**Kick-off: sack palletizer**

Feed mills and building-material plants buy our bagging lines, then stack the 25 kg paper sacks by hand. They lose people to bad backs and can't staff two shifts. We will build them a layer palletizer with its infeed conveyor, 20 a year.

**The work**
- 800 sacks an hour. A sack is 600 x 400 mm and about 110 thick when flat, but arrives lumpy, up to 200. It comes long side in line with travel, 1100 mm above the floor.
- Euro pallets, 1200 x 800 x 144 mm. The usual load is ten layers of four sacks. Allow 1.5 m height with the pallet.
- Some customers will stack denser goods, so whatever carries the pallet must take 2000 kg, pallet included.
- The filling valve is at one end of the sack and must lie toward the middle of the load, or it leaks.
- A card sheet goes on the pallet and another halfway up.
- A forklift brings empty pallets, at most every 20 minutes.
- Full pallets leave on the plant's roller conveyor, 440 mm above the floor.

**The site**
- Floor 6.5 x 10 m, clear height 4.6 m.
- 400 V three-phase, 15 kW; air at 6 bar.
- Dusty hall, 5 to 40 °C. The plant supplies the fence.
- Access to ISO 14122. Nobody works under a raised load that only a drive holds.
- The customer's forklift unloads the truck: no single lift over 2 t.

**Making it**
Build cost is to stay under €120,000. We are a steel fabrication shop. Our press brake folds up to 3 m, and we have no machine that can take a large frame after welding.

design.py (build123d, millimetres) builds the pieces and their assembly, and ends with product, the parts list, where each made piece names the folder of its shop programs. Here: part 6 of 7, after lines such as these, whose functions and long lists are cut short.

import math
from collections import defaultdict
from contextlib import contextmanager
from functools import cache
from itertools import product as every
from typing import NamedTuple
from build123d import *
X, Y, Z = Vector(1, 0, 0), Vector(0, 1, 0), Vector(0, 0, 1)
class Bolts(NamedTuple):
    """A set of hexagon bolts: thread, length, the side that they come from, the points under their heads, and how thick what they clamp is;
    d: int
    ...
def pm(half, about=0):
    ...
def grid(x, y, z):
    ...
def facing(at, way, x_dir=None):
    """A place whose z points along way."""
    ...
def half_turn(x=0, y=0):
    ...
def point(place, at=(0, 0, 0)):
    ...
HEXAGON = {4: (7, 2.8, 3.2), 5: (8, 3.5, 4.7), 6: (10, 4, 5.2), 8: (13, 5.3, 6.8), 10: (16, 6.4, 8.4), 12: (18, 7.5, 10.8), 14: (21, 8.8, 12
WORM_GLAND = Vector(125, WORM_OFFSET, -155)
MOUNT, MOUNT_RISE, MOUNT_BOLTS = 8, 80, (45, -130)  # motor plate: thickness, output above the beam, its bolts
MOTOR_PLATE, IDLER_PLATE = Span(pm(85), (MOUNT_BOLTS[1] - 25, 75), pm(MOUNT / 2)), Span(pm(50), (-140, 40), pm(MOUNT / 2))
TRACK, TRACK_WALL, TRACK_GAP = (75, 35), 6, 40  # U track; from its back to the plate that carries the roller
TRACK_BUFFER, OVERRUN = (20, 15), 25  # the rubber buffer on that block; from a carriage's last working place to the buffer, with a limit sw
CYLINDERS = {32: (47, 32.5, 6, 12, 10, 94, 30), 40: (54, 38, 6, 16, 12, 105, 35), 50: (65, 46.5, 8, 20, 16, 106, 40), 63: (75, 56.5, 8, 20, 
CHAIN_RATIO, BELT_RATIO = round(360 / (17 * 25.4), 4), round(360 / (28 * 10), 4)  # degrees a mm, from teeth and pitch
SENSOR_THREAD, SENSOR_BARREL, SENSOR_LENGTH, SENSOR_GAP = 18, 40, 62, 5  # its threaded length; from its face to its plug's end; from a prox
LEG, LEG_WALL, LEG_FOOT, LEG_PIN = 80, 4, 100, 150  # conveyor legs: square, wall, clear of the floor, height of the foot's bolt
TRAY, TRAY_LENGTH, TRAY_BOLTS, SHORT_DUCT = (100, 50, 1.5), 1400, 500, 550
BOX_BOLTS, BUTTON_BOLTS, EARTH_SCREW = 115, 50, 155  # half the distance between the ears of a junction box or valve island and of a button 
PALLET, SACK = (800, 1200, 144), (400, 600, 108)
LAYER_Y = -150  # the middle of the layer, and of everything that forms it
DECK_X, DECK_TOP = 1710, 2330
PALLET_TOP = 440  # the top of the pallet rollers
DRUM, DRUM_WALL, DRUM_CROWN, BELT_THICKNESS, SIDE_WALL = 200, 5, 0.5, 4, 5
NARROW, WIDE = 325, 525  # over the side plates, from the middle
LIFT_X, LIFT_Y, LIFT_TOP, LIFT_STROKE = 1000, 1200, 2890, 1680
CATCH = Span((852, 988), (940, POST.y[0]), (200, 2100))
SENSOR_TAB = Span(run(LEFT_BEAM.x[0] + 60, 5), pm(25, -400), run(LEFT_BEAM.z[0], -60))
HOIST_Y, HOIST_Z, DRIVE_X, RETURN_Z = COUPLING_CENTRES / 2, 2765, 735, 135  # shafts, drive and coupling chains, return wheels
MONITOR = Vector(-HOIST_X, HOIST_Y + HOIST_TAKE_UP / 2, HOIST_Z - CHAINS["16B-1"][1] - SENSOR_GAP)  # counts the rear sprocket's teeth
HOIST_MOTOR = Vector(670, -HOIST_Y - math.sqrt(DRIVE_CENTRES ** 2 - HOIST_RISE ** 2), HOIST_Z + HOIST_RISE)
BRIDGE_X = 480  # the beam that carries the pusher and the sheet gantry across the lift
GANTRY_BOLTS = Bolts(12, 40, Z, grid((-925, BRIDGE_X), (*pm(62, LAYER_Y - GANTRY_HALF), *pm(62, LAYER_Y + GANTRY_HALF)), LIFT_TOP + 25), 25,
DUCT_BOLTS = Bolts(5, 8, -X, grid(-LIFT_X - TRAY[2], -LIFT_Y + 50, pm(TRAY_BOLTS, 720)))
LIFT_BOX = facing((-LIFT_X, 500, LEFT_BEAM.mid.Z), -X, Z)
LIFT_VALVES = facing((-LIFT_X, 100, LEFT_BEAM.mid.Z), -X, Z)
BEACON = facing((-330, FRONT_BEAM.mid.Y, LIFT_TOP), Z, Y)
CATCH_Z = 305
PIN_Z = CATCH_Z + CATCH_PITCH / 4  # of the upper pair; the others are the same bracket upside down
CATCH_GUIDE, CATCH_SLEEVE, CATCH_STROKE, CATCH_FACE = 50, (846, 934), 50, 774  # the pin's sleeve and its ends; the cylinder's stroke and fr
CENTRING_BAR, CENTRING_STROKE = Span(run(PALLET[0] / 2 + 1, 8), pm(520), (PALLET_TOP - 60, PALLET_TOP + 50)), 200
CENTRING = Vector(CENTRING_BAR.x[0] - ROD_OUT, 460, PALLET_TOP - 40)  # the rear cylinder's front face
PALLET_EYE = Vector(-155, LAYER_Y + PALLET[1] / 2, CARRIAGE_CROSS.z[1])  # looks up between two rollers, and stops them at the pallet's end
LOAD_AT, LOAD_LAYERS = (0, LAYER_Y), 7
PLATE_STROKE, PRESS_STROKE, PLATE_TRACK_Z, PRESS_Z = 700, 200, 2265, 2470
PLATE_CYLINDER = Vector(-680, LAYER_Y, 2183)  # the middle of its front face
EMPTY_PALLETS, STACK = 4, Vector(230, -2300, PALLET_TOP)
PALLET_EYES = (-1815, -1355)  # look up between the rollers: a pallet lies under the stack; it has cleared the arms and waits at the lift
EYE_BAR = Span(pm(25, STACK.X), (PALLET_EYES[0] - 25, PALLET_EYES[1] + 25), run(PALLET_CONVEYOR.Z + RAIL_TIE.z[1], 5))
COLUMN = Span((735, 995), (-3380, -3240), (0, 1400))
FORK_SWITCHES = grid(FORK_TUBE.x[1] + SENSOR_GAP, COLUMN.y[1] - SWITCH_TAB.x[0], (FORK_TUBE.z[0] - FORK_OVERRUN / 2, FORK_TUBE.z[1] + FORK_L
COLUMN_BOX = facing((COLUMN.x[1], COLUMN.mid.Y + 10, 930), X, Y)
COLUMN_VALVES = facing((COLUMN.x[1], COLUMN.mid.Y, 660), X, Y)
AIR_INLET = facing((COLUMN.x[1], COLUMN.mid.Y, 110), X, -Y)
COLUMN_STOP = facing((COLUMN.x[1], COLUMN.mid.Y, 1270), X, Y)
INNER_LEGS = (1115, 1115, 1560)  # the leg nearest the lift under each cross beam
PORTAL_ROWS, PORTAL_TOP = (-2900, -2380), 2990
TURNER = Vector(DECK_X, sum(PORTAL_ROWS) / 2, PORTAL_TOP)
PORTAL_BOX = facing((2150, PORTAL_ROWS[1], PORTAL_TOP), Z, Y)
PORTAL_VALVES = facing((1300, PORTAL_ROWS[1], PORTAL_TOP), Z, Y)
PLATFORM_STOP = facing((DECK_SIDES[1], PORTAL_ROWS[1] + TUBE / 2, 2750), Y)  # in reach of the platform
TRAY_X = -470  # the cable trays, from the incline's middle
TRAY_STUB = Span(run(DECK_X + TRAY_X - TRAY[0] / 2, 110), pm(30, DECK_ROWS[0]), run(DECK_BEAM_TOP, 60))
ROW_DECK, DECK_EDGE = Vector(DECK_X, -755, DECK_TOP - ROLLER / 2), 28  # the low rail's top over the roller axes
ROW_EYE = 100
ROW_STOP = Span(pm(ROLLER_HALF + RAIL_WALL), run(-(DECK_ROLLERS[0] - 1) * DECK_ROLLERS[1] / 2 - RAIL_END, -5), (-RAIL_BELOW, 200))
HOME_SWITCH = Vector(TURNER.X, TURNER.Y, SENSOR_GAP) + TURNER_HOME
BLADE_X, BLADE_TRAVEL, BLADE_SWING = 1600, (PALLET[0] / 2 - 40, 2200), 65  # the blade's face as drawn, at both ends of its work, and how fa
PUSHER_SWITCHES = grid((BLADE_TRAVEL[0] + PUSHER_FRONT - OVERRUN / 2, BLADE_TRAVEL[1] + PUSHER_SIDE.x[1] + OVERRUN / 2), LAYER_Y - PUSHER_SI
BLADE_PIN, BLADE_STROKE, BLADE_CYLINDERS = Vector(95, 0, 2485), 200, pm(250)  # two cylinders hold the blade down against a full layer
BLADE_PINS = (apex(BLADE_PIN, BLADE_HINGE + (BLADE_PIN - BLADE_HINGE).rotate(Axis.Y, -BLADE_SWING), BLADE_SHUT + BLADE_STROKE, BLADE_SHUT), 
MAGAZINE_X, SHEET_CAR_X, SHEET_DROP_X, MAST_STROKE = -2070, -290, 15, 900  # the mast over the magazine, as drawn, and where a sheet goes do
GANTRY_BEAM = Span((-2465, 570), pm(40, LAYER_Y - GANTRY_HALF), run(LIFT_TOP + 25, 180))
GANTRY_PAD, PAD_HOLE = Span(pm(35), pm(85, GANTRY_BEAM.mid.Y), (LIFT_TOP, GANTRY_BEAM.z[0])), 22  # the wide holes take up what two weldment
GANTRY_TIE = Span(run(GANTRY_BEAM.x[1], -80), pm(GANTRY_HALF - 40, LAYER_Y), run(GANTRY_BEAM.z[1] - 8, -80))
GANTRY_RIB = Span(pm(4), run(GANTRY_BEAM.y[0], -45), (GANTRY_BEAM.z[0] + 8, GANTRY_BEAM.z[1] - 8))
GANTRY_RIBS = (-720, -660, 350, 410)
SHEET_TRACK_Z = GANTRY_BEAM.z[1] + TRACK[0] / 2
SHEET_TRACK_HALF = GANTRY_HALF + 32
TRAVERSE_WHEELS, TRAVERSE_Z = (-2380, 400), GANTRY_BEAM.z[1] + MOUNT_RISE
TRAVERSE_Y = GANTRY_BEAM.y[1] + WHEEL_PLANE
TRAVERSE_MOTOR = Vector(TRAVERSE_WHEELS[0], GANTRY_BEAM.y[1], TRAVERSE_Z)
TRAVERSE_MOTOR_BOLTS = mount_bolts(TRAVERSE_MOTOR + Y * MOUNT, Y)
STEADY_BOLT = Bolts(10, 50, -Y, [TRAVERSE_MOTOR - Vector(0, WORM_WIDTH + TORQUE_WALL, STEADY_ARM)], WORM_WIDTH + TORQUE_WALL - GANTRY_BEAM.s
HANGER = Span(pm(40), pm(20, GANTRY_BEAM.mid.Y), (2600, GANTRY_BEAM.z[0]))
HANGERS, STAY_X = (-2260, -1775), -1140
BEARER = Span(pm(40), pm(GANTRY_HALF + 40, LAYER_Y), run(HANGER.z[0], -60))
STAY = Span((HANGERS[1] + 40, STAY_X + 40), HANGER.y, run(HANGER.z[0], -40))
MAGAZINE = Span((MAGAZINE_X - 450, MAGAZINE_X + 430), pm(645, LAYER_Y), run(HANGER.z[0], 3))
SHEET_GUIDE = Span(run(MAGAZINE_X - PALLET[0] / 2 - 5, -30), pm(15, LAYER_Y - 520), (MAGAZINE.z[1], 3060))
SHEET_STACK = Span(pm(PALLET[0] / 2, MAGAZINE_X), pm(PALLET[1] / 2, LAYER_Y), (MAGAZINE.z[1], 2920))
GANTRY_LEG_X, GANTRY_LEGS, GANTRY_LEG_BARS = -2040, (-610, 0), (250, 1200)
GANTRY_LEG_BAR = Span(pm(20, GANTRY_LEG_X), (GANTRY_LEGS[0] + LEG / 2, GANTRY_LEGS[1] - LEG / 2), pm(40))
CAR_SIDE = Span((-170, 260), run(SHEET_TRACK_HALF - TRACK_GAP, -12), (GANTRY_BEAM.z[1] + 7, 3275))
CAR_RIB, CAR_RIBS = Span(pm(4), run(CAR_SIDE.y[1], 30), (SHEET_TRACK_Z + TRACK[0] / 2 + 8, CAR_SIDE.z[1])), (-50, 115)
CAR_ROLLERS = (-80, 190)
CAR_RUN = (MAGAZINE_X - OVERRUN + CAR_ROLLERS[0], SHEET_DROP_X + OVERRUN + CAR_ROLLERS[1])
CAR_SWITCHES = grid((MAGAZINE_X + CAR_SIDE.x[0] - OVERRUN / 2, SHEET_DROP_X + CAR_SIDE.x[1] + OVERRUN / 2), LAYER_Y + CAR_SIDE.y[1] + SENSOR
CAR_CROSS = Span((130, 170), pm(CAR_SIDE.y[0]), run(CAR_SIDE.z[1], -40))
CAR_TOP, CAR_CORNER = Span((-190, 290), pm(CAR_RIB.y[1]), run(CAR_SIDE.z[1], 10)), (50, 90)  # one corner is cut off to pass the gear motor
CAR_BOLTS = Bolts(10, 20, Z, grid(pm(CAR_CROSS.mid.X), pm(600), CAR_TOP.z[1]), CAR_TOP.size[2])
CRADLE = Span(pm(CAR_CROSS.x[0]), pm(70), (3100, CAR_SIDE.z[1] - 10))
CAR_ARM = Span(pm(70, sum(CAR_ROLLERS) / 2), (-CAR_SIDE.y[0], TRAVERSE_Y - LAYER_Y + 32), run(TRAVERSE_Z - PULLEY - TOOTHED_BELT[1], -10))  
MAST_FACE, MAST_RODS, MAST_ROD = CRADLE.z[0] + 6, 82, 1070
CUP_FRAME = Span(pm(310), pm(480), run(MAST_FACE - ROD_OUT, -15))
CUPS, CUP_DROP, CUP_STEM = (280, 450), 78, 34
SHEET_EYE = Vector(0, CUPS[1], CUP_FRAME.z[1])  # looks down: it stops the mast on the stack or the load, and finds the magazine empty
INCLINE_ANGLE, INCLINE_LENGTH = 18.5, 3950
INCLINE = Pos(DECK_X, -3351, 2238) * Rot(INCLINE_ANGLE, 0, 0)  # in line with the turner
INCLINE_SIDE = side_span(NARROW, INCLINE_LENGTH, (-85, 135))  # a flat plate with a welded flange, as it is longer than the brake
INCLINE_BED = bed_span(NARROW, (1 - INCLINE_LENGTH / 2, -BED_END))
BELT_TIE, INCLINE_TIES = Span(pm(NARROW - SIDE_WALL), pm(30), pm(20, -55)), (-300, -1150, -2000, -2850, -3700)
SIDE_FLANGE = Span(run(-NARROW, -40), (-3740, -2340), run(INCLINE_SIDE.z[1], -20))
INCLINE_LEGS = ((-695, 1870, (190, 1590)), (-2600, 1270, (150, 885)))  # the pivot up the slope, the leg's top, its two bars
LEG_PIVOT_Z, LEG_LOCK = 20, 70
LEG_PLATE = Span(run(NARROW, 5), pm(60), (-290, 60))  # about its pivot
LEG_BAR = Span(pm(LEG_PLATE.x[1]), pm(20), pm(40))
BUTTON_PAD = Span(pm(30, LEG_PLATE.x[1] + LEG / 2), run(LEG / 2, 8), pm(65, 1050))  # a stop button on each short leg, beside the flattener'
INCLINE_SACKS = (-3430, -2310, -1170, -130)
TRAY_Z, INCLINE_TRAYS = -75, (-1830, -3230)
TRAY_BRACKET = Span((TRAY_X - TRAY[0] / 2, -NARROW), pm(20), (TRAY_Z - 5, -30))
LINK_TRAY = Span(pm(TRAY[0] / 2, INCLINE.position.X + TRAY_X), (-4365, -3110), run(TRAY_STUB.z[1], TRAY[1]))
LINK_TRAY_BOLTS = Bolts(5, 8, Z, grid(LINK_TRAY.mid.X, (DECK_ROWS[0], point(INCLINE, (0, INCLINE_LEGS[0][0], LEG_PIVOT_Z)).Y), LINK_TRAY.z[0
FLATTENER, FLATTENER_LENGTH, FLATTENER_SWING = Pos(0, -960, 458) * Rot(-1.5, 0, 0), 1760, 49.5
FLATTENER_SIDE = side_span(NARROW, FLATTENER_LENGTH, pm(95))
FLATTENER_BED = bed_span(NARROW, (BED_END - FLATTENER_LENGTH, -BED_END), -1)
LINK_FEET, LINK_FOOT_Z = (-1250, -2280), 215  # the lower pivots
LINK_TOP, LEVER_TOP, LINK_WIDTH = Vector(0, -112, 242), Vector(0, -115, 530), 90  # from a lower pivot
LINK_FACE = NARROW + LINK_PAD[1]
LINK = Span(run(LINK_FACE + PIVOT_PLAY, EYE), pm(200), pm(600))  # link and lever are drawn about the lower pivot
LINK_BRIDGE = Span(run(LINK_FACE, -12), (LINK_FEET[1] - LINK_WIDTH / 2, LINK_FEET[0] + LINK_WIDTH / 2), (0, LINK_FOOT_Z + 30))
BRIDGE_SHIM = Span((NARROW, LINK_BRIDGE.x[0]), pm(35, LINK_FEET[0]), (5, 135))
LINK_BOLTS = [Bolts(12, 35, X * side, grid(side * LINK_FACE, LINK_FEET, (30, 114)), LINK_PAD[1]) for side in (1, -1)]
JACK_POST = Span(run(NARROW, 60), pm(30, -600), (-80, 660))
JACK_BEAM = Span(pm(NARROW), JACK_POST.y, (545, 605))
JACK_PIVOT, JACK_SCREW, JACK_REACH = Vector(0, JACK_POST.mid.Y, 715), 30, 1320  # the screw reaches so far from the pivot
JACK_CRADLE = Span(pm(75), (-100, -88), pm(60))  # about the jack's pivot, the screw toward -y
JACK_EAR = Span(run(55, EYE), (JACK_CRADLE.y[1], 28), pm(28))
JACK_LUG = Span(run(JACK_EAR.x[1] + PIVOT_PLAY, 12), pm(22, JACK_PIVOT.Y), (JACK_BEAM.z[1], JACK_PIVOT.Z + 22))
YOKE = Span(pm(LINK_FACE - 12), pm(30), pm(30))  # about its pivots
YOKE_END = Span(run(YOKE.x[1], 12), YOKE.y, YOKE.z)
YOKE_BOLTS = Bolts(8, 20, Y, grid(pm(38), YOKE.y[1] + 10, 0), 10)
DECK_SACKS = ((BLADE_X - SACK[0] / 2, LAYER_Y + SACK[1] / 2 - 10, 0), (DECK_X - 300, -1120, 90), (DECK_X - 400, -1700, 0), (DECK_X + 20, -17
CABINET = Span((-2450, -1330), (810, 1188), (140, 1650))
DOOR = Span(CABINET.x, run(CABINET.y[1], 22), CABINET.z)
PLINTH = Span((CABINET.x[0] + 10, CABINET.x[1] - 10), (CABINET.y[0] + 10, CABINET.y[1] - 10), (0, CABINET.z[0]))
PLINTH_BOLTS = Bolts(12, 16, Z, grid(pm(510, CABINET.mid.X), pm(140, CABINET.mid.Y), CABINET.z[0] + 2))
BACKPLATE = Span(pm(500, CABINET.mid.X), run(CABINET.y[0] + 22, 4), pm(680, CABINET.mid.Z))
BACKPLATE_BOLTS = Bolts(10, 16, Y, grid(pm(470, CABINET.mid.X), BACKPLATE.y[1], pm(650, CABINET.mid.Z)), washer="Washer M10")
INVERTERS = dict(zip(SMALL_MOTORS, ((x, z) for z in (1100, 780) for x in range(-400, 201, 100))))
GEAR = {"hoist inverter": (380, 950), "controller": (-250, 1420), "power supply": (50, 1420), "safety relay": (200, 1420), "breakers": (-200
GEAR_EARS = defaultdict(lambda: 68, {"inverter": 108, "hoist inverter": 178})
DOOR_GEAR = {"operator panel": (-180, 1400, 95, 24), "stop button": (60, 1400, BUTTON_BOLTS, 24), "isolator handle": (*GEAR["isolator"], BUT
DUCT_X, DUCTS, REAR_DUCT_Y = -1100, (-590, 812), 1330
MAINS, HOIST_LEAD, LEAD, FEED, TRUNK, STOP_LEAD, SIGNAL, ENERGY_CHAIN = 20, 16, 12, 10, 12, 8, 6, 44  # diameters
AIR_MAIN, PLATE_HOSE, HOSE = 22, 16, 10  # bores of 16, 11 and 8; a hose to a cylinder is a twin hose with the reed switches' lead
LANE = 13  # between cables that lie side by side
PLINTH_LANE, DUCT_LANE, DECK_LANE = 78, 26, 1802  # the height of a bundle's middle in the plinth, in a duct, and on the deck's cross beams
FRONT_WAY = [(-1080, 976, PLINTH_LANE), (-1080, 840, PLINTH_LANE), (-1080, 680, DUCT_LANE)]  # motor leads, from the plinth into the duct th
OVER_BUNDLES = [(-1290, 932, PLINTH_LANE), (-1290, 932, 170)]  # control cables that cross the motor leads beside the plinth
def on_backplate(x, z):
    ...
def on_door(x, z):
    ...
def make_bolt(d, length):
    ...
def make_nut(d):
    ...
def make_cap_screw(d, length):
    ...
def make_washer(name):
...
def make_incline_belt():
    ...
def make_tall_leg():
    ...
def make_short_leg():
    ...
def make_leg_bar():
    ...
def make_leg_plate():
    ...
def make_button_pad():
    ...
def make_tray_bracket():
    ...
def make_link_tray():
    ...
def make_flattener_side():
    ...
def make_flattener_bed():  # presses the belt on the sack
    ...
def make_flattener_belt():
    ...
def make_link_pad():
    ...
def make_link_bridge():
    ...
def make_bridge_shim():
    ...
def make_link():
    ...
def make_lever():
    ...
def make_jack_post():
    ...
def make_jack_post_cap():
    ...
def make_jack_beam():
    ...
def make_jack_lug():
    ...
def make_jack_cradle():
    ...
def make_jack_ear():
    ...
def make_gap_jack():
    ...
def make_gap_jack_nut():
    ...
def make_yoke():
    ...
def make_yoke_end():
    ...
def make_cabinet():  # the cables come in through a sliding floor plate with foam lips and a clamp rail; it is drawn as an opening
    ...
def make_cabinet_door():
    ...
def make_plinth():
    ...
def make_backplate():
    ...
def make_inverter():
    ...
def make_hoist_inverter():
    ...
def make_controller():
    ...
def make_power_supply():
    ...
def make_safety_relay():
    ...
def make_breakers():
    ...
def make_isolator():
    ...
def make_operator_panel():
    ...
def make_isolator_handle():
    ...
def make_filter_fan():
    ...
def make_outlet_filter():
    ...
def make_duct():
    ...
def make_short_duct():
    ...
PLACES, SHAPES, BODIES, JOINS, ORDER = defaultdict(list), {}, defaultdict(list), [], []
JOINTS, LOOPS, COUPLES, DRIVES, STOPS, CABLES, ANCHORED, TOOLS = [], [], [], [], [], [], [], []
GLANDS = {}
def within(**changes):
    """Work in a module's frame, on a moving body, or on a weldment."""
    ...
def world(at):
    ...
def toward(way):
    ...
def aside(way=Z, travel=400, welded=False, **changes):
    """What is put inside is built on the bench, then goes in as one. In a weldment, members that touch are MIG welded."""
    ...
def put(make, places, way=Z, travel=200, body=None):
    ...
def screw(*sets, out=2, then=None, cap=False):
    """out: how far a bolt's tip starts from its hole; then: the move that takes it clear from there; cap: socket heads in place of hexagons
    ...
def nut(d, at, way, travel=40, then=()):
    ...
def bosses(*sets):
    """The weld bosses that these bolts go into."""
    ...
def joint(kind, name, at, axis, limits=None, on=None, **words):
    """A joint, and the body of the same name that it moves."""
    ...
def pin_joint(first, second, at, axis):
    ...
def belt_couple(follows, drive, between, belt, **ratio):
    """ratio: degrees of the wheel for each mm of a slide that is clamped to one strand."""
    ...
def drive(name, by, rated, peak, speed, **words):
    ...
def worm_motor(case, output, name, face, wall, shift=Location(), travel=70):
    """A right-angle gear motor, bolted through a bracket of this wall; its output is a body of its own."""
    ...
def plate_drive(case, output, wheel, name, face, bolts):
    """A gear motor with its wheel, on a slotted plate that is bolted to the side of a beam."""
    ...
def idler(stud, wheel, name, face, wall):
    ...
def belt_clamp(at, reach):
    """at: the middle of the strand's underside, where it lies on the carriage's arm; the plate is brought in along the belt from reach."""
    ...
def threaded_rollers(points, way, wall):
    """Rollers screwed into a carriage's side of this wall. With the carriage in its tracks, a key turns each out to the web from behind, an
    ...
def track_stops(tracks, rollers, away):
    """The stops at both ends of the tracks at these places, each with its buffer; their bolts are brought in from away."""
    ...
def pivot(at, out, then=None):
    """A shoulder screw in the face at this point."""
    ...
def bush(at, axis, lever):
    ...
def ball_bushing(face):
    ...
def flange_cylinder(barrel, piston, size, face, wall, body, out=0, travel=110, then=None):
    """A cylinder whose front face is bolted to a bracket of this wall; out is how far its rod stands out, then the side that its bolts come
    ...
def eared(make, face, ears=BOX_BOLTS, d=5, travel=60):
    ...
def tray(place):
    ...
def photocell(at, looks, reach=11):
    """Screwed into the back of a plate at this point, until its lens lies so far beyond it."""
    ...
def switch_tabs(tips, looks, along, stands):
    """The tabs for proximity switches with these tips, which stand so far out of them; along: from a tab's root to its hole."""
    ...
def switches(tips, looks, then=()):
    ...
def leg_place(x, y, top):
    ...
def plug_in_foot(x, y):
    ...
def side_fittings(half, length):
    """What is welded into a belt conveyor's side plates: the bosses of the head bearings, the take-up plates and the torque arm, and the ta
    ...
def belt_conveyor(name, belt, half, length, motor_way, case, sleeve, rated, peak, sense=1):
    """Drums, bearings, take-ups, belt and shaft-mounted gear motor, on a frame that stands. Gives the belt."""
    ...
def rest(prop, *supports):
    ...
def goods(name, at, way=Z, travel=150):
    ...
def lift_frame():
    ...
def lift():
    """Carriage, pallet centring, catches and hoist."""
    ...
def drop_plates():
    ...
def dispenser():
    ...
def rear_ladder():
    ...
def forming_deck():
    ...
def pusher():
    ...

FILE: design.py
def sheet_gantry():
    far = lambda span: span.across(y=LAYER_Y)
    beams = (GANTRY_BEAM.mid.Y, 2 * LAYER_Y - GANTRY_BEAM.mid.Y)
    tracks = [facing((sum(CAR_RUN) / 2, LAYER_Y + side * SHEET_TRACK_HALF, SHEET_TRACK_Z), X * side, Z) for side in (-1, 1)]
    with aside():
        with aside(welded=True):
            put(make_gantry_leg, [leg_place(GANTRY_LEG_X, y, BEARER.z[0]) for y in GANTRY_LEGS])
            put(make_gantry_leg_bar, GANTRY_LEG_BAR.moved_to(z=GANTRY_LEG_BARS), X)
            put(make_magazine_bearer, BEARER.moved_to(x=(*HANGERS, GANTRY_LEG_X)))
            put(make_magazine_stay, far(STAY))
            put(make_magazine_floor, MAGAZINE.at)
            put(make_sheet_guide, far(SHEET_GUIDE))
            put(make_hanger, HANGER.moved_to((*HANGERS, STAY_X), beams))
            put(make_gantry_drive_beam, GANTRY_BEAM.at)
            put(make_gantry_beam, far(GANTRY_BEAM)[1])
            put(make_gantry_tie, GANTRY_TIE.at)
            put(make_gantry_pad, GANTRY_PAD.moved_to((GANTRY_BOLTS.points[0].X, BRIDGE_X), beams), -Z)
            put(make_gantry_rib, GANTRY_RIB.moved_to(x=GANTRY_RIBS), -Y)
            put(make_sheet_track, tracks)
            put(make_idler_plate, facing((TRAVERSE_WHEELS[1], GANTRY_BEAM.y[1] + MOUNT / 2, TRAVERSE_Z), -Y) * IDLER_PLATE.at, Y)
            switch_tabs(CAR_SWITCHES, -Y, Z, TRACK_GAP - SENSOR_GAP)
            bosses(TRAVERSE_MOTOR_BOLTS, STEADY_BOLT)
        for y in GANTRY_LEGS:
            plug_in_foot(GANTRY_LEG_X, y)
    screw(GANTRY_BOLTS, then=-X * 10)
    joint("slide", "traverse", (SHEET_CAR_X, LAYER_Y, SHEET_TRACK_Z), X, (MAGAZINE_X - SHEET_CAR_X - OVERRUN, SHEET_DROP_X - SHEET_CAR_X + OVERRUN))
    with within(frame=Pos(SHEET_CAR_X, LAYER_Y), body="traverse"):
        with aside(-X, 2600):
            with aside(welded=True):
                put(make_car_side, CAR_SIDE.across(y=0))
                put(make_car_rib, [Pos(x, 0) * turn * CAR_RIB.at for x in CAR_RIBS for turn in (Location(), half_turn())])
                put(make_car_cross, CAR_CROSS.across(x=0))
                put(make_mast_cradle, CRADLE.at)
                put(make_car_arm, CAR_ARM.at, Y)
                bosses(CAR_BOLTS)
            for side in (-1, 1):
                threaded_rollers(grid(CAR_ROLLERS, side * CAR_SIDE.y[1], SHEET_TRACK_Z), Y * side, CAR_SIDE.size[1])
            for x in pm(MAST_RODS):
                ball_bushing(facing((x, 0, CRADLE.z[0]), -Z, Y))
            cylinder = flange_cylinder(make_mast_cylinder, make_mast_piston, 50, facing((0, 0, MAST_FACE), -Z), 6, "mast")
            put(make_car_top, CAR_TOP.at, Z, 900)
            screw(CAR_BOLTS)
            joint("slide", "mast", (0, 0, MAST_FACE), -Z, (0, MAST_STROKE), after={"traverse": SHEET_DROP_X - SHEET_CAR_X, "front plate": PLATE_STROKE, "rear plate": PLATE_STROKE})
            drive("mast", cylinder, 800, 990, 400, brake=True)
            with within(body="mast"):
                put(make_mast_rod, [facing((x, 0, CUP_FRAME.z[1]), -Z) for x in pm(MAST_RODS)], Z, 300)
                with aside(-Z, 100):
                    frame = put(make_cup_frame, CUP_FRAME.at)
                    put(make_suction_cup, [facing(at, -Z) for at in grid(pm(CUPS[0]), pm(CUPS[1]), CUP_FRAME.z[0])], -Z, 30)
                    for at in grid(pm(CUPS[0]), pm(CUPS[1]), CUP_FRAME.z[1]):
                        nut(16, at, Z)
                    photocell(SHEET_EYE, -Z, CUP_FRAME.size[2] + 6)
                nut(16, (0, 0, CUP_FRAME.z[0]), -Z)
                screw(Bolts(10, 35, -Z, grid(pm(MAST_RODS), 0, CUP_FRAME.z[0])))
                TOOLS.append({"on": frame, "at": world((0, 0, CUP_FRAME.z[0] - CUP_DROP)), "payload_kg": 2})
    rest(put(make_sheet_stack, Pos(MAGAZINE_X, LAYER_Y, SHEET_STACK.z[0]), Z, 700), "Magazine floor-1")
    track_stops(tracks, CAR_RUN, Z)
    switches(CAR_SWITCHES, -Y)
    motor, pulley = plate_drive(make_traverse_motor, make_traverse_motor_shaft, make_toothed_pulley, "traverse motor", facing(TRAVERSE_MOTOR, Y, Z), TRAVERSE_MOTOR_BOLTS)
    screw(STEADY_BOLT)
    wheel = idler(make_idler_pulley_stud, make_idler_pulley, "traverse idler", facing((TRAVERSE_WHEELS[1], GANTRY_BEAM.y[1] + MOUNT, TRAVERSE_Z), Y), MOUNT)
    belt = put(make_traverse_belt, facing((TRAVERSE_WHEELS[0], TRAVERSE_Y, TRAVERSE_Z), -Y), "wound")
    with within(body="traverse"):
        clamp = belt_clamp(Vector(SHEET_CAR_X + CAR_ARM.mid.X, TRAVERSE_Y, CAR_ARM.z[1]), 420 - CAR_ARM.mid.X)
    belt_couple("traverse motor", "traverse", (pulley, clamp), belt, ratio=-BELT_RATIO)
    belt_couple("traverse idler", "traverse motor", (wheel, pulley), belt)
    drive("traverse", motor, 460, 920, 640, brake=True)


def incline_legs(station, top, bars, leg):
    """An H frame with plug-in feet, bolted to both side plates."""
    hinge = point(INCLINE, (0, station, LEG_PIVOT_Z))
    sides = pm(LEG_PLATE.x[1] + LEG / 2)
    with within(frame=Pos(hinge.X, hinge.Y)):
        with aside(-Z, 300):
            with aside(welded=True):
                put(leg, [turn * leg_place(sides[0], 0, top) for turn in (Location(), half_turn())])
                put(make_leg_bar, LEG_BAR.moved_to(z=bars), Y)
                put(make_tube_cap, [Pos(x, 0, top + 1.5) for x in sides])
                put(make_leg_plate, [Pos(0, 0, hinge.Z) * place for place in LEG_PLATE.across(x=0)])
                if top > LINK_TRAY.z[0]:
                    put(make_tray_stub, TRAY_STUB.moved_to(x=TRAY_STUB.mid.X - hinge.X, y=0), -X)
                else:
                    put(make_button_pad, BUTTON_PAD.across(x=0), Y)
            if top < LINK_TRAY.z[0]:
                for x in sides:
                    eared(make_stop_button, facing((x, BUTTON_PAD.y[1], BUTTON_PAD.mid.Z), Y), BUTTON_BOLTS)
            for turn in (Location(), half_turn()):
                with within(frame=turn):
                    plug_in_foot(sides[0], 0)
        for side in (-1, 1):
            points = grid(side * LEG_PLATE.x[1], 0, (hinge.Z, hinge.Z - LEG_LOCK))
            screw(Bolts(12, 25, X * side, points))
            for at in points:
                nut(12, at - X * side * 2 * SIDE_WALL, -X * side)

def flattener():
    """The upper belt on two links and two levers; the jack pushes the levers' yoke."""
    lower = [Vector(0, y, LINK_FOOT_Z) for y in LINK_FEET]
    arms = {(1, 0): "far lever", (-1, 0): "gap", (1, 1): "far link", (-1, 1): "near link"}
    for side, bolts in zip((1, -1), LINK_BOLTS):
        put(make_bridge_shim, BRIDGE_SHIM.moved_to(side * BRIDGE_SHIM.mid.X, LINK_FEET), X * side)
        put(make_link_bridge, LINK_BRIDGE.moved_to(x=side * LINK_BRIDGE.mid.X), X * side)
        screw(bolts)
    for (side, k), name in arms.items():
        joint("hinge", name, lower[k] + X * side * LINK.mid.X, X, (0, FLATTENER_SWING))
    joint("hinge", "flattener", lower[0] + LINK_TOP - X * LINK.mid.X, X, (-FLATTENER_SWING, 0), "gap")
    with aside(body="flattener"):
        with aside(welded=True):
            with within(frame=FLATTENER):
                put(make_flattener_side, FLATTENER_SIDE.across(x=0))
                put(make_flattener_bed, FLATTENER_BED.at, -Z)
                put(make_belt_tie, BELT_TIE.moved_to(y=pm(550, -FLATTENER_LENGTH / 2), z=-BELT_TIE.mid.Z))
                side_fittings(NARROW, FLATTENER_LENGTH)
            for side in (-1, 1):
                put(make_link_pad, [facing(at + LINK_TOP + X * side * NARROW, X * side) for at in lower], X * side)
        with within(frame=FLATTENER):
            belt_conveyor("flattening belt", make_flattener_belt, NARROW, FLATTENER_LENGTH, Z, make_belt_motor, make_belt_motor_sleeve, 85, 170, -1)

    yoke = lower[0] + LEVER_TOP
    reach = (yoke - JACK_PIVOT).length
    with aside(frame=Plane(JACK_PIVOT, x_dir=X, z_dir=X.cross(JACK_PIVOT - yoke)).location):
        joint("hinge", "jack", (0, 0, 0), X, (-5, 25))
        joint("slide", "jack nut", (0, -reach, 0), -Y, (0, JACK_REACH - 22 - YOKE.y[1] - reach), "jack")
        with within(body="jack"):
            with aside(welded=True):
                put(make_jack_cradle, JACK_CRADLE.at)
                ears = put(make_jack_ear, JACK_EAR.across(x=0), Y)
            for side, ear in zip((1, -1), ears):
                bush(X * side * JACK_EAR.mid.X, X * side, ear)
            jack = worm_motor(make_gap_jack, make_gap_jack_nut, "jack nut", facing((0, JACK_CRADLE.y[0], 0), Y, -X), 12, Pos(0, 0, YOKE.y[1] - reach - JACK_CRADLE.y[0]))
        with within(frame=Pos(0, -reach), body="jack nut"):
            with aside(-Y, JACK_REACH, welded=True):
                put(make_yoke, YOKE.at)
                put(make_yoke_end, YOKE_END.across(x=0))
                bosses(YOKE_BOLTS)
            screw(YOKE_BOLTS)
        with within(body="jack"):
            nut(20, (0, 22 - JACK_REACH, 0), -Y)
    for side in (-1, 1):
        pivot(JACK_PIVOT + X * side * JACK_LUG.x[0], -X * side)

    for (side, k), name in arms.items():
        out, eyes = X * side, [("frame", lower[k]), ("flattener", lower[k] + LINK_TOP), ("jack nut", yoke)][:3 - k]
        with aside(out, 100, body=name):
            arm = put(make_link if k else make_lever, Pos(lower[k] + out * LINK.mid.X))
            for _, at in eyes:
                bush(at + out * LINK.mid.X, out, arm)
        for body, at in eyes:
            with within(body=body):
                pivot(at + out * LINK_FACE, out)
            if body != "frame" and (name, body) != ("gap", "flattener"):
                pin_joint(name, body, at + out * LINK.mid.X, X)
    drive("gap", jack, 1500, 3000, 1, brake=True)


def incline():
    with aside(-Y, 1500):
        with within(frame=INCLINE), aside(welded=True):
            put(make_incline_side, INCLINE_SIDE.across(x=0))
            put(make_belt_tie, BELT_TIE.moved_to(y=INCLINE_TIES), -Z)
            put(make_incline_bed, INCLINE_BED.across(y=-INCLINE_LENGTH / 2))
            put(make_side_flange, SIDE_FLANGE.across(x=0))
            side_fittings(NARROW, INCLINE_LENGTH)
            bosses(*LINK_BOLTS)
            put(make_tray_bracket, TRAY_BRACKET.moved_to(y=[y for middle in INCLINE_TRAYS for y in pm(TRAY_BOLTS, middle)]), -X)
            put(make_jack_post, JACK_POST.across(x=0))
            put(make_jack_post_cap, JACK_POST.moved_to(x=pm(JACK_POST.mid.X), z=JACK_POST.z[1] + 1.5))
            put(make_jack_beam, JACK_BEAM.at)
            put(make_jack_lug, JACK_LUG.across(x=0))
        for legs, make in zip(INCLINE_LEGS, (make_tall_leg, make_short_leg)):
            incline_legs(*legs, make)
        with within(frame=INCLINE):
            belt_conveyor("incline belt", make_incline_belt, NARROW, INCLINE_LENGTH, Z, make_incline_motor, make_incline_motor_sleeve, 170, 280)
            for y in INCLINE_TRAYS:
                tray(Pos(TRAY_X, y, TRAY_Z))
            for k, y in enumerate(INCLINE_SACKS, 1):
                with goods(f"sack {k} on incline", (0, y, DRUM / 2), Y, 400 if y < JACK_PIVOT.Y else 60):
                    put(make_sack, Pos(0, y, DRUM / 2 + BELT_THICKNESS))
            flattener()
    put(make_link_tray, LINK_TRAY.at, [Z * 2, -X * 300])
    screw(LINK_TRAY_BOLTS, out=55, then=-X * 300)


def load():
    """The pallet in the lift with its seven layers, and the sacks on the deck."""
    with within(body="lift"), goods("load", (*LOAD_AT, PALLET_TOP), Y, 300), aside(Y, 2000):
        below = [put(make_pallet, Pos(*LOAD_AT, PALLET_TOP))] * 4
        for layer in range(LOAD_LAYERS):
            sacks = put(make_sack, [Pos(at) for at in grid(pm(SACK[0] / 2, LOAD_AT[0]), pm(SACK[1] / 2, LOAD_AT[1]), PALLET_TOP + PALLET[2] + layer * SACK[2])])
            for sack, under in zip(sacks, below):
                rest(sack, under)
            below = sacks
    for k, (x, y, turn) in enumerate(DECK_SACKS, 1):
        with goods(f"sack {k} on deck", (x, y, DECK_TOP), *((-X, BLADE_X - PALLET[0] / 2) if k == 1 else (Z, 100))):
            put(make_sack, Pos(x, y, DECK_TOP) * Rot(0, 0, turn), [Z * 10, -X * 20, -Y * 1200] if k == 1 else Z, 100)


def cabinet():
    ANCHORED.append(put(make_plinth, PLINTH.at))
    put(make_cabinet, CABINET.at)
    screw(PLINTH_BOLTS)
    with aside(Y, 500):
        put(make_backplate, BACKPLATE.at)
        for make, at in zip((make_hoist_inverter, make_controller, make_power_supply, make_safety_relay, make_breakers, make_isolator), GEAR.items()):
            eared(make, on_backplate(*at[1]), GEAR_EARS[at[0]], 4)
        for at in INVERTERS.values():
            eared(make_inverter, on_backplate(*at), GEAR_EARS["inverter"], 4)
    screw(BACKPLATE_BOLTS)
    put(make_cabinet_door, DOOR.at, Y)
    for make, (x, z, ears, _) in zip((make_operator_panel, make_stop_button, make_isolator_handle, make_filter_fan, make_outlet_filter), DOOR_GEAR.values()):
        eared(make, on_door(x, z), ears, travel=300)
    across, first = Rot(0, 0, 90), DUCT_X + TRAY[0] / 2 + 1
    ANCHORED.extend(put(make_duct, [*(Pos(DUCT_X, y, TRAY[1] / 2) for y in DUCTS), Pos(first + TRAY_LENGTH / 2, REAR_DUCT_Y, TRAY[1] / 2) * across], Z, 60))
    shorts = [Pos(first + TRAY_LENGTH + (k + 0.5) * (SHORT_DUCT + 2), REAR_DUCT_Y, TRAY[1] / 2) * across for k in (0, 1)]
    ANCHORED.extend(put(make_short_duct, [*shorts, Pos(INNER_LEGS[2], REAR_DUCT_Y - (TRAY[0] + SHORT_DUCT) / 2 - 30, TRAY[1] / 2)], Z, 60))
    put(make_duct, facing((-LIFT_X - TRAY[1] / 2, DUCT_BOLTS.points[0].Y, sum(at.Z for at in DUCT_BOLTS.points) / 2), -X), [Z * 60, -X * 100])
    screw(DUCT_BOLTS)


def cable(d, *route, finish="black rubber", bend=None):
    """A route is a row of points, of moves along one axis such as ("z", 2100), and of body names for the points that follow."""
    body, corners = "frame", []
    for leg in route:
        if isinstance(leg, str):
            body = leg
        elif isinstance(leg, tuple) and isinstance(leg[0], str):
            for axis, to in zip(leg[0], leg[1:]):
                corners.append((body, Vector(*(to if name == axis else v for name, v in zip("xyz", corners[-1][1])))))
        else:
            corners.append((body, Vector(leg)))
    corners = [corner for corner, before in zip(corners, [None, *corners]) if before is None or (corner[1] - before[1]).length > 0.5]
    through = []
    for k, ((body, at), (next_body, to)) in enumerate(zip(corners, corners[1:])):
        way, first, last = (to - at).normalized(), k == 0, k == len(corners) - 2
        radius = min(bend or 4 * d, (to - at).length * (0.6 if first or last else 0.48))
        through += [[body, world(at + way * radius * (not first)), toward(way)], [next_body, world(to - way * radius * (not last)), toward(way)]]
    CABLES.append({"d": d, "finish": finish, "through": through})


def hose(*route, d=HOSE, bend=None):
    cable(d, *route, finish="#5f8fc0 plastic", bend=bend)


def earth_wire(*route):
    cable(4, *route, finish="#9db52a plastic")


def to_gland(name, hand=1):
    """The last stretch of a gear motor's lead, beside its gearbox; hand is -1 for a mirrored one."""
    body, face = GLANDS[name]
    gland = Vector(WORM_GLAND.X, hand * WORM_GLAND.Y, WORM_GLAND.Z)
    return body, point(face, gland - X * 75), point(face, gland)


def bundled(k, *way):
    """The points of the k-th of up to nine cables that follow this way three by three."""
    lane = Vector(k % 3 - 1, k // 3 - 1, (k % 3 + k // 3) % 3 - 1) * LANE
    return [Vector(at) + lane for at in way]


def in_cabinet(x, z, depth):
    return point(on_backplate(x, z), Z * depth)


def through_plinth(start, way):
    """Down from a unit's underside, forward to its lane, and out through the plinth along the way."""
    return start, ("zyz", start.Z - 65, way[0].Y, way[0].Z), *way


def motor_lead(name, way, *route, bend=None):
    x, z = INVERTERS[name]
    cable(LEAD, *through_plinth(in_cabinet(x + 15, z - 95, 40), way), *route, bend=bend)


def control_lead(d, k, way, *route):
    """From the k-th of the control terminals."""
    cable(d, *through_plinth(in_cabinet(GEAR["breakers"][0] - 200 + 45 * k, GEAR["breakers"][1] - 55, 12), way), *route)


def cabinet_wiring():
    row_x, row_z = GEAR["breakers"]
    cable(MAINS, in_cabinet(GEAR["isolator"][0], GEAR["isolator"][1] - 55, 45), ("zyzy", 290, 1075, 75, DOOR.y[1] + 150))
    cable(HOIST_LEAD, in_cabinet(row_x + 260, row_z, 45), ("x", CABINET.mid.X + GEAR["isolator"][0] - 55))
    # a feed from its breaker to each inverter; those of the upper row rise between the lower ones
    for x, z in INVERTERS.values():
        upper, end = z > 1000, CABINET.mid.X + x - 15
        rise = x + 50 if upper else x - 15
        start = in_cabinet(rise if rise <= 50 else 20, row_z + 55, 30 + 15 * upper)
        cable(FEED, start, ("zx", 570 + 15 * upper, CABINET.mid.X + rise), *([("zx", z - 160, end)] * upper), ("z", z - 95))
    x, z = GEAR["hoist inverter"]
    cable(HOIST_LEAD, in_cabinet(row_x + 240, row_z + 55, 70), ("zxz", 620, CABINET.mid.X + x - 40, z - 165))
    # fieldbus and safe torque off: each goes from inverter to inverter along both rows, by way of the hoist's
    for (u, v), (next_u, next_v) in zip(INVERTERS.values(), [*list(INVERTERS.values())[1:], (0, 0)]):
        for drop in (20, 40):
            cable(SIGNAL, in_cabinet(u + 36, v + (drop + 20 if v < 1000 else -drop), 110), ("x", CABINET.mid.X + (next_u - 36 if next_v == v else x - 85)))
    for name, u in (("controller", -400), ("safety relay", 200)):
        cable(SIGNAL, in_cabinet(u, GEAR[name][1] - 55, 60), ("z", INVERTERS["turner"][1] + 95))
    for k, name in enumerate(("safety relay", "power supply", "controller")):
        x, z = GEAR[name]
        cable(FEED, in_cabinet(row_x + 250 - 15 * k, row_z + 55, 55), ("zxzxz", 660 - 15 * k, CABINET.mid.X + 275, z - 120 - 15 * k, CABINET.mid.X + x - 30, z - 55))
    terminals = in_cabinet(row_x, row_z, 85)
    for k, name in enumerate(("filter fan", "operator panel", "stop button")):
        x, z, *_ = DOOR_GEAR[name]
        cable(SIGNAL, terminals + X * (10 * k - 240), ("yxzxy", 1100, CABINET.x[0] + 30 + 8 * k, z, CABINET.mid.X + x, DOOR.y[1] - 70 * (k == 0)))
    earth_wire(terminals + Vector(-250, 0, 20), ("yxzy", 1115, CABINET.x[0] + 60, 700, DOOR.y[1] - 2))
    for face in (LIFT_BOX, PORTAL_BOX, COLUMN_BOX):
        earth_wire(point(face, (0, 100, 14)), point(face, (0, EARTH_SCREW, 14)), point(face, (0, EARTH_SCREW, HEXAGON[5][1])))


def lift_wiring():
    box, valves = LIFT_BOX.position - X * 40, LIFT_VALVES.position - X * 20
    up_post = lambda k: bundled(k, (-1030, 1020, PLINTH_LANE), (-1030, 1020, 2400))
    motor_lead("rear press", up_post(0), ("zyxy", 2533, HOIST_Y - 20, -600, 955), *to_gland("rear press"))
    motor_lead("front press", up_post(1), ("zyxyxy", 2533, -HOIST_Y, -700, -1340, 110, -1255), to_gland("front press")[2])
    motor_lead("traverse", up_post(2), ("zyx", 2900, -955, to_gland("traverse motor")[1].X), *to_gland("traverse motor"))
    control_lead(TRUNK, 0, bundled(0, *OVER_BUNDLES), ("xzyz", box.X + 20, 2100, box.Y + 40, box.Z - 75))
    x, z = GEAR["hoist inverter"]
    cable(HOIST_LEAD, *through_plinth(in_cabinet(x + 20, z - 165, 20), bundled(4, *FRONT_WAY)), ("yz", -1130, 170), (-1025, -1130, 350), ("z", 2650), (-1035, -1085, 2800), ("zx", 2930, 80), (290, -1085, 2965), ("y", HOIST_MOTOR.Y + 70))
    # what the carriage needs hangs in an energy chain beside the front left post
    hanging = (("z", 50), "lift", ("xz", -750, 420))
    cable(ENERGY_CHAIN, (-940, -1222, 1300), *hanging, bend=60)
    carriage = (("yxz", -1222, -940, 1300), *hanging, ("zyz", 500, -1130, 300))
    motor_lead("lift rollers", bundled(3, *FRONT_WAY), ("yz", -1145, 170), (-1012, -1145, 350), ("z", 1480), *carriage, ("yxz", 1130, -411, 235), *to_gland("lift rollers"), bend=60)
    from_valves = (valves + Vector(0, -85, -35), ("zyz", 2130, -1100, 1520), *carriage)
    for sx, sy in every((-1, 1), (-1, 1)):
        pin = Vector(sx * CATCH.mid.X, sy * (CATCH_FACE - CYLINDERS[32][5] - CATCH_STROKE), PIN_Z if sx == sy else 2 * CATCH_Z - PIN_Z)
        hose(*from_valves, *([("x", 750)] * (sx > 0)), ("yxy", sy * 380, pin.X, sy * 460), pin - Y * sy * 60, pin, bend=60)
    for y in pm(CENTRING.Y):
        hose(*from_valves, ("xzyzx", -60, 348, y, CENTRING.Z, CENTRING.X - CYLINDERS[40][5] - CENTRING_STROKE), bend=60)
    cable(SIGNAL, box + Vector(10, -80, -75), ("zyz", 2110, -1100, 1520), *carriage, ("xzyzyz", PALLET_EYE.X, 348, 350, 190, PALLET_EYE.Y, PALLET_EYE.Z - 51), bend=60)
    cable(SIGNAL, box + Vector(-10, -60, -75), ("zyzx", 2190, SENSOR_TAB.mid.Y, SENSOR_TAB.mid.Z, SENSOR_TAB.x[0] - 51))
    cable(SIGNAL, box + Vector(15, -100, 0), ("y", valves.Y + 100))
    cable(SIGNAL, box + Vector(15, -45, 75), ("zyzxy", 2600, -980, 2910, BEACON.position.X, BEACON.position.Y + 36))
    cable(SIGNAL, box + Vector(-25, 80, 75), ("zyxz", 2570, MONITOR.Y, MONITOR.X, MONITOR.Z - SENSOR_LENGTH))
    for side in (-1, 1):
        x = side * PLATE_CYLINDER.X
        hose(valves + Vector(0, 50 * side, -35), ("zyx", 2118, side * 1300, x), (x, side * 1100, PLATE_CYLINDER.Z), ("y", LAYER_Y + side * (CYLINDERS[63][5] + PLATE_STROKE)), d=PLATE_HOSE)
    # sheet gantry and pusher
    for k, tip in enumerate(CAR_SWITCHES):
        cable(SIGNAL, box + Vector(-25, 40 + 20 * k, 75), ("zyzxy", 2860, 635, tip.Z, tip.X, tip.Y + SENSOR_LENGTH))
    cable(28, valves + Vector(-5, 60, 35), ("zyzx", 2880, 665, 3110, 50), "traverse", ("zxyzy", 3305, SHEET_CAR_X, LAYER_Y + 130, 4095, LAYER_Y + 32.5), bend=70)
    car = Vector(SHEET_CAR_X, LAYER_Y)
    for at in grid(pm(CUPS[0]), pm(CUPS[1]), CUP_FRAME.z[0] + CUP_STEM):
        side = math.copysign(1, at.Y)
        cable(SIGNAL, "traverse", car + Vector(0, side * 30.5, 3200), ("y", LAYER_Y + side * 200), "mast", ("zxyz", 3105, *(car + at)), finish="#5f8fc0 plastic")
    cable(SIGNAL, "traverse", car + Vector(0, 30.5, 3215), ("y", LAYER_Y + SHEET_EYE.Y), "mast", ("z", CUP_FRAME.z[0] - 6 + SENSOR_LENGTH))
    for name, y in zip(("near blade", "far blade"), BLADE_CYLINDERS):
        port = BLADE_PINS[0] + (BLADE_PINS[1] - BLADE_PINS[0]).normalized() * 100 + Vector(BLADE_X, LAYER_Y + y - 35.5, 0)
        cable(16, valves + Vector(0, -60, 35), ("zyxyx", 2902, -950, 620, -680, 2200), "pusher", ("zxyz", 3090, port.X, port.Y - 85, port.Z), f"{name} barrel", port)


def deck_wiring():
    box, valves = PORTAL_BOX.position + Z * 30, PORTAL_VALVES.position + Z * 20
    up_leg = [(-1200, 1064, PLINTH_LANE), (-1200, 1350, PLINTH_LANE), (-1020, 1350, PLINTH_LANE), (-850, 1350, DUCT_LANE), (1582, 1350, DUCT_LANE), (1582, 640, DUCT_LANE), (1582, 640, DECK_LANE + 35), (1582, 490, DECK_LANE)]
    to_row = lambda k, *more: bundled(k, *up_leg, (1160, 490, DECK_LANE), *more)
    to_tray = lambda k: to_row(k, (1160, -2820, DECK_LANE), (1250, -3060, LINK_TRAY.z[0] + 24), (1250, -3200, LINK_TRAY.z[0] + 24))
    motor_lead("pusher", bundled(2, *up_leg), ("xzyz", 2850, 2600, 573, 3033), *to_gland("pusher motor", -1))
    motor_lead("deck rollers", to_row(5), ("yxz", -1940, 2121, 2125), *to_gland("deck rollers"))
    motor_lead("top belt", to_row(0), ("yxzy", -1975, 972, 2260, -2077), *to_gland("top belt"))
    motor_lead("turner", to_row(3), ("yxyzxyz", -2260, 1010, PORTAL_ROWS[1], 3130, 1611, TURNER.Y, 3207))
    motor_lead("incline belt", to_tray(6), ("yz", -3375, 1990), (1172, -3375, 2130), *to_gland("incline belt"))
    motor_lead("flattening belt", to_tray(1), ("yz", -4275, 2017), *to_gland("flattening belt"), bend=100)
    motor_lead("gap", to_tray(4), ("yz", -3865, 1967), point(INCLINE, (-400, JACK_PIVOT.Y, 0)), point(INCLINE, (-400, JACK_PIVOT.Y, 890)), "jack", point(INCLINE, (-50, -855, 890)), *to_gland("jack nut"))
    # the control cables keep to the other side of the ducts, and to the deck's beam
    behind = [*OVER_BUNDLES, (-1290, 1302, 170), (-1020, 1302, 170), (-800, 1302, DUCT_LANE)]
    beside = lambda k: bundled(k, *behind, (1532, 1302, DUCT_LANE), (1532, 625, DUCT_LANE), (1532, 625, DECK_LANE), (1532, 540, DECK_LANE), (1120, 540, DECK_LANE))
    control_lead(SIGNAL, 1, bundled(6, *behind), ("x", 0))  # to the plant's outfeed conveyor
    control_lead(TRUNK, 2, beside(1), ("yxyzx", -2220, 2412, box.Y + 25, box.Z, box.X + 100))
    button = PLATFORM_STOP.position + Vector(22, 30, -36)
    control_lead(STOP_LEAD, 3, beside(3), ("yxzyz", -2200, button.X, 2000, button.Y, button.Z))
    on_incline = lambda x, y, z=TRAY_Z + 8: point(INCLINE, (TRAY_X + x, y, z))
    down = lambda x: ((LINK_TRAY.mid.X + x, -3060, LINK_TRAY.z[0] + 12), ("y", LINK_TRAY.y[0] + 10), on_incline(x, -1200, TRAY_Z + 24))
    leg = point(INCLINE, (0, INCLINE_LEGS[1][0], LEG_PIVOT_Z))
    left, right = grid(pm(BUTTON_PAD.mid.X, leg.X), leg.Y + BUTTON_PAD.y[1] + 30, BUTTON_PAD.mid.Z)
    control_lead(STOP_LEAD, 4, beside(4), ("y", -2820), *down(-35), on_incline(-35, -2250), on_incline(-35, -2400, 10), (LINK_TRAY.x[0] - 40, left.Y, 1470), ("zx", left.Z, left.X - 36))
    cable(STOP_LEAD, left + Vector(22, 0, -36), ("zxz", INCLINE_LEGS[1][2][1] + 50, right.X - 22, right.Z - 36))
    cable(SIGNAL, box + Vector(-40, -75, 0), ("yxzy", -2845, 1120, 1950, -2990), *down(-22), on_incline(-22, 30 - INCLINE_LENGTH))  # to the bagging line
    # sensors
    cable(SIGNAL, box + Vector(100, -30, 0), ("xyzx", 2480, TURNER.Y, 2350, 2443))
    cable(SIGNAL, box + Vector(-40, 75, 0), ("yxyzx", -2260, 940, TURNER.Y, 2350, 977))
    cable(SIGNAL, box + Vector(-70, -75, 0), ("yzxyz", -2500, 2972, HOME_SWITCH.X, HOME_SWITCH.Y, HOME_SWITCH.Z + SENSOR_LENGTH))
    cable(SIGNAL, box + Vector(100, 0, 0), ("xzyxzy", 2412, 1792, 570, DECK_X, ROW_DECK.Z + ROW_EYE, ROW_DECK.Y - ROW_STOP.y[1] + 1 + SENSOR_LENGTH))
    for k, tip in enumerate(PUSHER_SWITCHES):
        cable(SIGNAL, box + Vector(100, -10 - 10 * k, 0), ("xzyxzyzxy", 2412, 1800 + 8 * k, -1040, 2920, 2600, -720, tip.Z, tip.X, tip.Y - SENSOR_LENGTH))
    cable(SIGNAL, box + Vector(-100, -25, 0), ("x", valves.X + 100))
    for k, (name, y) in enumerate((("right paddle", -2405), ("left paddle", -2875))):
        hose(valves + Vector(60 - 40 * k, -35, 0), ("yzx", -2560 - 160 * k, 2890, 1600), "turner", ("zyxzy", 2825, y, DECK_X, 2720, TURNER.Y + 45 - 90 * k), f"{name} barrel", ("z", 2616))


def dispenser_wiring():
    box, valves, inlet = COLUMN_BOX.position + X * 30, COLUMN_VALVES.position + X * 25, AIR_INLET.position + X * 25
    motor_lead("pallet rollers", bundled(0, *FRONT_WAY, (-1080, -1330, DUCT_LANE), (-620, -1330, DUCT_LANE)), (-411, -1265, DUCT_LANE), ("z", 235), *to_gland("pallet rollers"))
    motor_lead("forks", bundled(1, *FRONT_WAY, (-1080, -1330, DUCT_LANE), (1025, -1330, DUCT_LANE)), ("yzxyzy", -3215, 1425, 780, -2660, 1543, -2745))
    on_floor = lambda k: bundled(k, (-1128, 932, PLINTH_LANE), (-1128, 840, PLINTH_LANE), (-1128, 680, DUCT_LANE), (-1128, -1380, DUCT_LANE), (1055, -1380, DUCT_LANE))
    control_lead(TRUNK, 5, on_floor(4), ("yz", box.Y + 45, box.Z - 100))
    control_lead(STOP_LEAD, 6, on_floor(3), ("yzy", -3200, COLUMN_STOP.position.Z, COLUMN_STOP.position.Y + 36))
    cable(SIGNAL, box + Vector(0, -20, -100), ("z", valves.Z + 100))
    for k, tip in enumerate(FORK_SWITCHES):
        cable(SIGNAL, box + Vector(5, 75, 60 * k - 30), ("yzx", tip.Y, tip.Z, tip.X + SENSOR_LENGTH))
    for k, y in enumerate(PALLET_EYES):
        cable(SIGNAL, box + Vector(-22, 55 + 10 * k, -100), ("zyxzyz", 45, -1410, STACK.X, 200, y, EYE_BAR.z[0] - 51))
    arms = (valves + Vector(0, 35, 30), ("yz", -3080, 330), "forks", ("yzx", -2880, 800, 800))
    hose(*arms, ("yzx", -2440, 680, 745))
    hose(*arms, ("yzx", -2160, 760, 745))
    # air: a loop up to the column's own island, a hose to the portal's, and the main to the lift's
    hose(valves + Vector(50, 0, -75), ("xzx", 1250, inlet.Z, COLUMN.x[1] + 62), bend=170)
    hose(valves + Vector(10, 35, 70), ("yzyxzxy", -3215, 1660, -2820, 1115, PORTAL_TOP + 20, 1260, PORTAL_ROWS[1] - 35))
    hose(inlet + Y * 22, ("y", -3100), (inlet.X, -2850, 62), ("yxyz", -1295, -1075, -1070, 300), (-1020, -1070, 550), ("zyz", 2060, LIFT_VALVES.position.Y, LIFT_VALVES.position.Z - 35), d=AIR_MAIN)


def wiring():
    """The routes follow ducts, posts and beams, to which the cables are tied"""
    cabinet_wiring()
    lift_wiring()
    deck_wiring()
    dispenser_wiring()


if __name__ == "__main__":
    lift_frame()
    lift()
    drop_plates()
    dispenser()
    forming_deck()
    rear_ladder()
    pusher()
    sheet_gantry()
    incline()
    load()
    cabinet()
    wiring()
    assembly = Compound(children=[
        *[place * make_post_foot() for place in PLACES["Post foot"]],  # Post foot
        *[place * make_lift_post() for place in PLACES["Lift post"]],  # Lift post
        *[place * make_duct_post() for place in PLACES["Duct post"]],  # Duct post
        *[place * make_return_plate() for place in PLACES["Return plate"]],  # Return plate
        *[place * make_side_sill() for place in PLACES["Side sill"]],  # Side sill
        *[place * make_cross_sill() for place in PLACES["Cross sill"]],  # Cross sill
        *[place * make_catch_channel() for place in PLACES["Catch channel"]],  # Catch channel
        *[place * make_mast_profile() for place in PLACES["Mast profile"]],  # Mast profile
        *[place * make_lift_track() for place in PLACES["Lift track"]],  # Lift track
        *[place * make_left_beam() for place in PLACES["Left beam"]],  # Left beam
        *[place * make_sensor_tab() for place in PLACES["Sensor tab"]],  # Sensor tab
        *[place * make_right_beam() for place in PLACES["Right beam"]],  # Right beam
        *[place * make_rear_beam() for place in PLACES["Rear beam"]],  # Rear beam
        *[place * make_front_beam() for place in PLACES["Front beam"]],  # Front beam
        *[place * make_front_end() for place in PLACES["Front end"]],  # Front end
        *[place * make_shelf_cheek() for place in PLACES["Shelf cheek"]],  # Shelf cheek
        *[place * make_front_filler() for place in PLACES["Front filler"]],  # Front filler
        *[place * make_motor_shelf() for place in PLACES["Motor shelf"]],  # Motor shelf
        *[place * make_hoist_pad() for place in PLACES["Hoist pad"]],  # Hoist pad
        *[place * make_head_beam() for place in PLACES["Head beam"]],  # Head beam
        *[place * make_head_flange() for place in PLACES["Head flange"]],  # Head flange
        *[place * make_head_plate() for place in PLACES["Head plate"]],  # Head plate
        *[place * make_rear_head_plate() for place in PLACES["Rear head plate"]],  # Rear head plate
        *[place * make_shaft_lug() for place in PLACES["Shaft lug"]],  # Shaft lug
        *[place * make_post_cap() for place in PLACES["Post cap"]],  # Post cap
        *[place * make_large_boss() for place in PLACES["Large boss"]],  # Large boss
        *[place * make_middle_boss() for place in PLACES["Middle boss"]],  # Middle boss
        *[place * make_bolt(16, 40) for place in PLACES["Bolt M16x40"]],  # Bolt M16x40
        *[place * make_buffer() for place in PLACES["Buffer"]],  # Buffer
        *[place * make_photocell() for place in PLACES["Photocell"]],  # Photocell
        *[place * make_junction_box() for place in PLACES["Junction box"]],  # Junction box
        *[place * make_bolt(5, 10) for place in PLACES["Bolt M5x10"]],  # Bolt M5x10
        *[place * make_bolt(5, 8) for place in PLACES["Bolt M5x8"]],  # Bolt M5x8
        *[place * make_valve_island() for place in PLACES["Valve island"]],  # Valve island
        *[place * make_beacon() for place in PLACES["Beacon"]],  # Beacon
        *[place * make_idler_sprocket_stud() for place in PLACES["Idler sprocket stud"]],  # Idler sprocket stud
        *[place * make_idler_sprocket() for place in PLACES["Idler sprocket"]],  # Idler sprocket
        *[place * make_nut(20) for place in PLACES["Nut M20"]],  # Nut M20
        *[place * make_carriage_side() for place in PLACES["Carriage side"]],  # Carriage side
        *[place * make_carriage_cross() for place in PLACES["Carriage cross"]],  # Carriage cross
        *[place * make_corner_plate() for place in PLACES["Corner plate"]],  # Corner plate

        *[place * make_anchor_lug() for place in PLACES["Anchor lug"]],  # Anchor lug
        *[place * make_lift_rail() for place in PLACES["Lift rail"]],  # Lift rail
        *[place * make_rail_tie() for place in PLACES["Rail tie"]],  # Rail tie
        *[place * make_drive_bracket() for place in PLACES["Drive bracket"]],  # Drive bracket
        *[place * make_centring_bracket() for place in PLACES["Centring bracket"]],  # Centring bracket
        *[place * make_eye_tab() for place in PLACES["Eye tab"]],  # Eye tab
        *[place * make_track_roller() for place in PLACES["Track roller"]],  # Track roller
        *[place * make_threaded_roller() for place in PLACES["Threaded roller"]],  # Threaded roller
        *[place * make_roller_lock_nut() for place in PLACES["Roller lock nut"]],  # Roller lock nut
        *[place * make_centring_cylinder() for place in PLACES["Centring cylinder"]],  # Centring cylinder
        *[place * make_centring_piston() for place in PLACES["Centring piston"]],  # Centring piston
        *[place * make_bolt(6, 20) for place in PLACES["Bolt M6x20"]],  # Bolt M6x20
        *[place * make_roller_motor() for place in PLACES["Roller motor"]],  # Roller motor
        *[place * make_roller_motor_shaft() for place in PLACES["Roller motor shaft"]],  # Roller motor shaft
        *[place * make_bolt(8, 20) for place in PLACES["Bolt M8x20"]],  # Bolt M8x20
        *[place * make_roller_sprocket() for place in PLACES["Roller sprocket"]],  # Roller sprocket
        *[place * make_set_screw() for place in PLACES["Set screw"]],  # Set screw
        *[place * make_roller_axle() for place in PLACES["Roller axle"]],  # Roller axle
        *[place * make_roller_shell() for place in PLACES["Roller shell"]],  # Roller shell
        *[place * make_bolt(10, 20) for place in PLACES["Bolt M10x20"]],  # Bolt M10x20
        *[place * make_roller_chain() for place in PLACES["Roller chain"]],  # Roller chain
        *[place * make_lift_guard() for place in PLACES["Lift guard"]],  # Lift guard
        *[place * make_bolt(4, 8) for place in PLACES["Bolt M4x8"]],  # Bolt M4x8
        *[place * make_centring_bar() for place in PLACES["Centring bar"]],  # Centring bar
        *[place * make_nut(12) for place in PLACES["Nut M12"]],  # Nut M12
        *[place * make_catch_base() for place in PLACES["Catch base"]],  # Catch base
        *[place * make_catch_web() for place in PLACES["Catch web"]],  # Catch web
        *[place * make_catch_guide() for place in PLACES["Catch guide"]],  # Catch guide
        *[place * make_catch_bracket() for place in PLACES["Catch bracket"]],  # Catch bracket
        *[place * make_catch_cylinder() for place in PLACES["Catch cylinder"]],  # Catch cylinder
        *[place * make_catch_piston() for place in PLACES["Catch piston"]],  # Catch piston
        *[place * make_catch_pin() for place in PLACES["Catch pin"]],  # Catch pin
        *[place * make_bolt(12, 25) for place in PLACES["Bolt M12x25"]],  # Bolt M12x25
        *[place * make_left_chain_anchor() for place in PLACES["Left chain anchor"]],  # Left chain anchor
        *[place * make_chain_comb() for place in PLACES["Chain comb"]],  # Chain comb
        *[place * make_washer("Washer M12") for place in PLACES["Washer M12"]],  # Washer M12
        *[place * make_bolt(12, 55) for place in PLACES["Bolt M12x55"]],  # Bolt M12x55
        *[place * make_chain_anchor() for place in PLACES["Chain anchor"]],  # Chain anchor
        *[place * make_cap_screw(10, 60) for place in PLACES["Cap screw M10x60"]],  # Cap screw M10x60
        *[place * make_hoist_shaft() for place in PLACES["Hoist shaft"]],  # Hoist shaft
        *[place * make_duplex_key() for place in PLACES["Duplex key"]],  # Duplex key
        *[place * make_duplex_sprocket() for place in PLACES["Duplex sprocket"]],  # Duplex sprocket
        *[place * make_hoist_key() for place in PLACES["Hoist key"]],  # Hoist key
        *[place * make_hoist_sprocket() for place in PLACES["Hoist sprocket"]],  # Hoist sprocket
        *[place * make_hoist_bearing() for place in PLACES["Hoist bearing"]],  # Hoist bearing
        *[place * make_hoist_insert() for place in PLACES["Hoist insert"]],  # Hoist insert
        *[place * make_washer("Washer M16") for place in PLACES["Washer M16"]],  # Washer M16
        *[place * make_bolt(16, 55) for place in PLACES["Bolt M16x55"]],  # Bolt M16x55
        *[place * make_nut(16) for place in PLACES["Nut M16"]],  # Nut M16
        *[place * make_bolt(16, 100) for place in PLACES["Bolt M16x100"]],  # Bolt M16x100
        *[place * make_monitor_bracket() for place in PLACES["Monitor bracket"]],  # Monitor bracket
        *[place * make_proximity_switch() for place in PLACES["Proximity switch"]],  # Proximity switch
        *[place * make_bolt(6, 16) for place in PLACES["Bolt M6x16"]],  # Bolt M6x16
        *[place * make_draw_bar() for place in PLACES["Draw bar"]],  # Draw bar
        *[place * make_bolt(12, 60) for place in PLACES["Bolt M12x60"]],  # Bolt M12x60
        *[place * make_hoist_motor() for place in PLACES["Hoist motor"]],  # Hoist motor
        *[place * make_hoist_motor_shaft() for place in PLACES["Hoist motor shaft"]],  # Hoist motor shaft
        *[place * make_bolt(16, 60) for place in PLACES["Bolt M16x60"]],  # Bolt M16x60
        *[place * make_hoist_chain() for place in PLACES["Hoist chain"]],  # Hoist chain
        *[place * make_drive_chain() for place in PLACES["Drive chain"]],  # Drive chain
        *[place * make_coupling_chain() for place in PLACES["Coupling chain"]],  # Coupling chain
        *[place * make_frame_side() for place in PLACES["Frame side"]],  # Frame side
        *[place * make_frame_sleeve() for place in PLACES["Frame sleeve"]],  # Frame sleeve
        *[place * make_frame_plug() for place in PLACES["Frame plug"]],  # Frame plug
        *[place * make_plate_bracket() for place in PLACES["Plate bracket"]],  # Plate bracket
        *[place * make_plate_track() for place in PLACES["Plate track"]],  # Plate track
        *[place * make_press_beam() for place in PLACES["Press beam"]],  # Press beam
        *[place * make_jack_plate() for place in PLACES["Jack plate"]],  # Jack plate
        *[place * make_bushing_plate() for place in PLACES["Bushing plate"]],  # Bushing plate
        *[place * make_stop_pad() for place in PLACES["Stop pad"]],  # Stop pad
        *[place * make_plate_cylinder() for place in PLACES["Plate cylinder"]],  # Plate cylinder
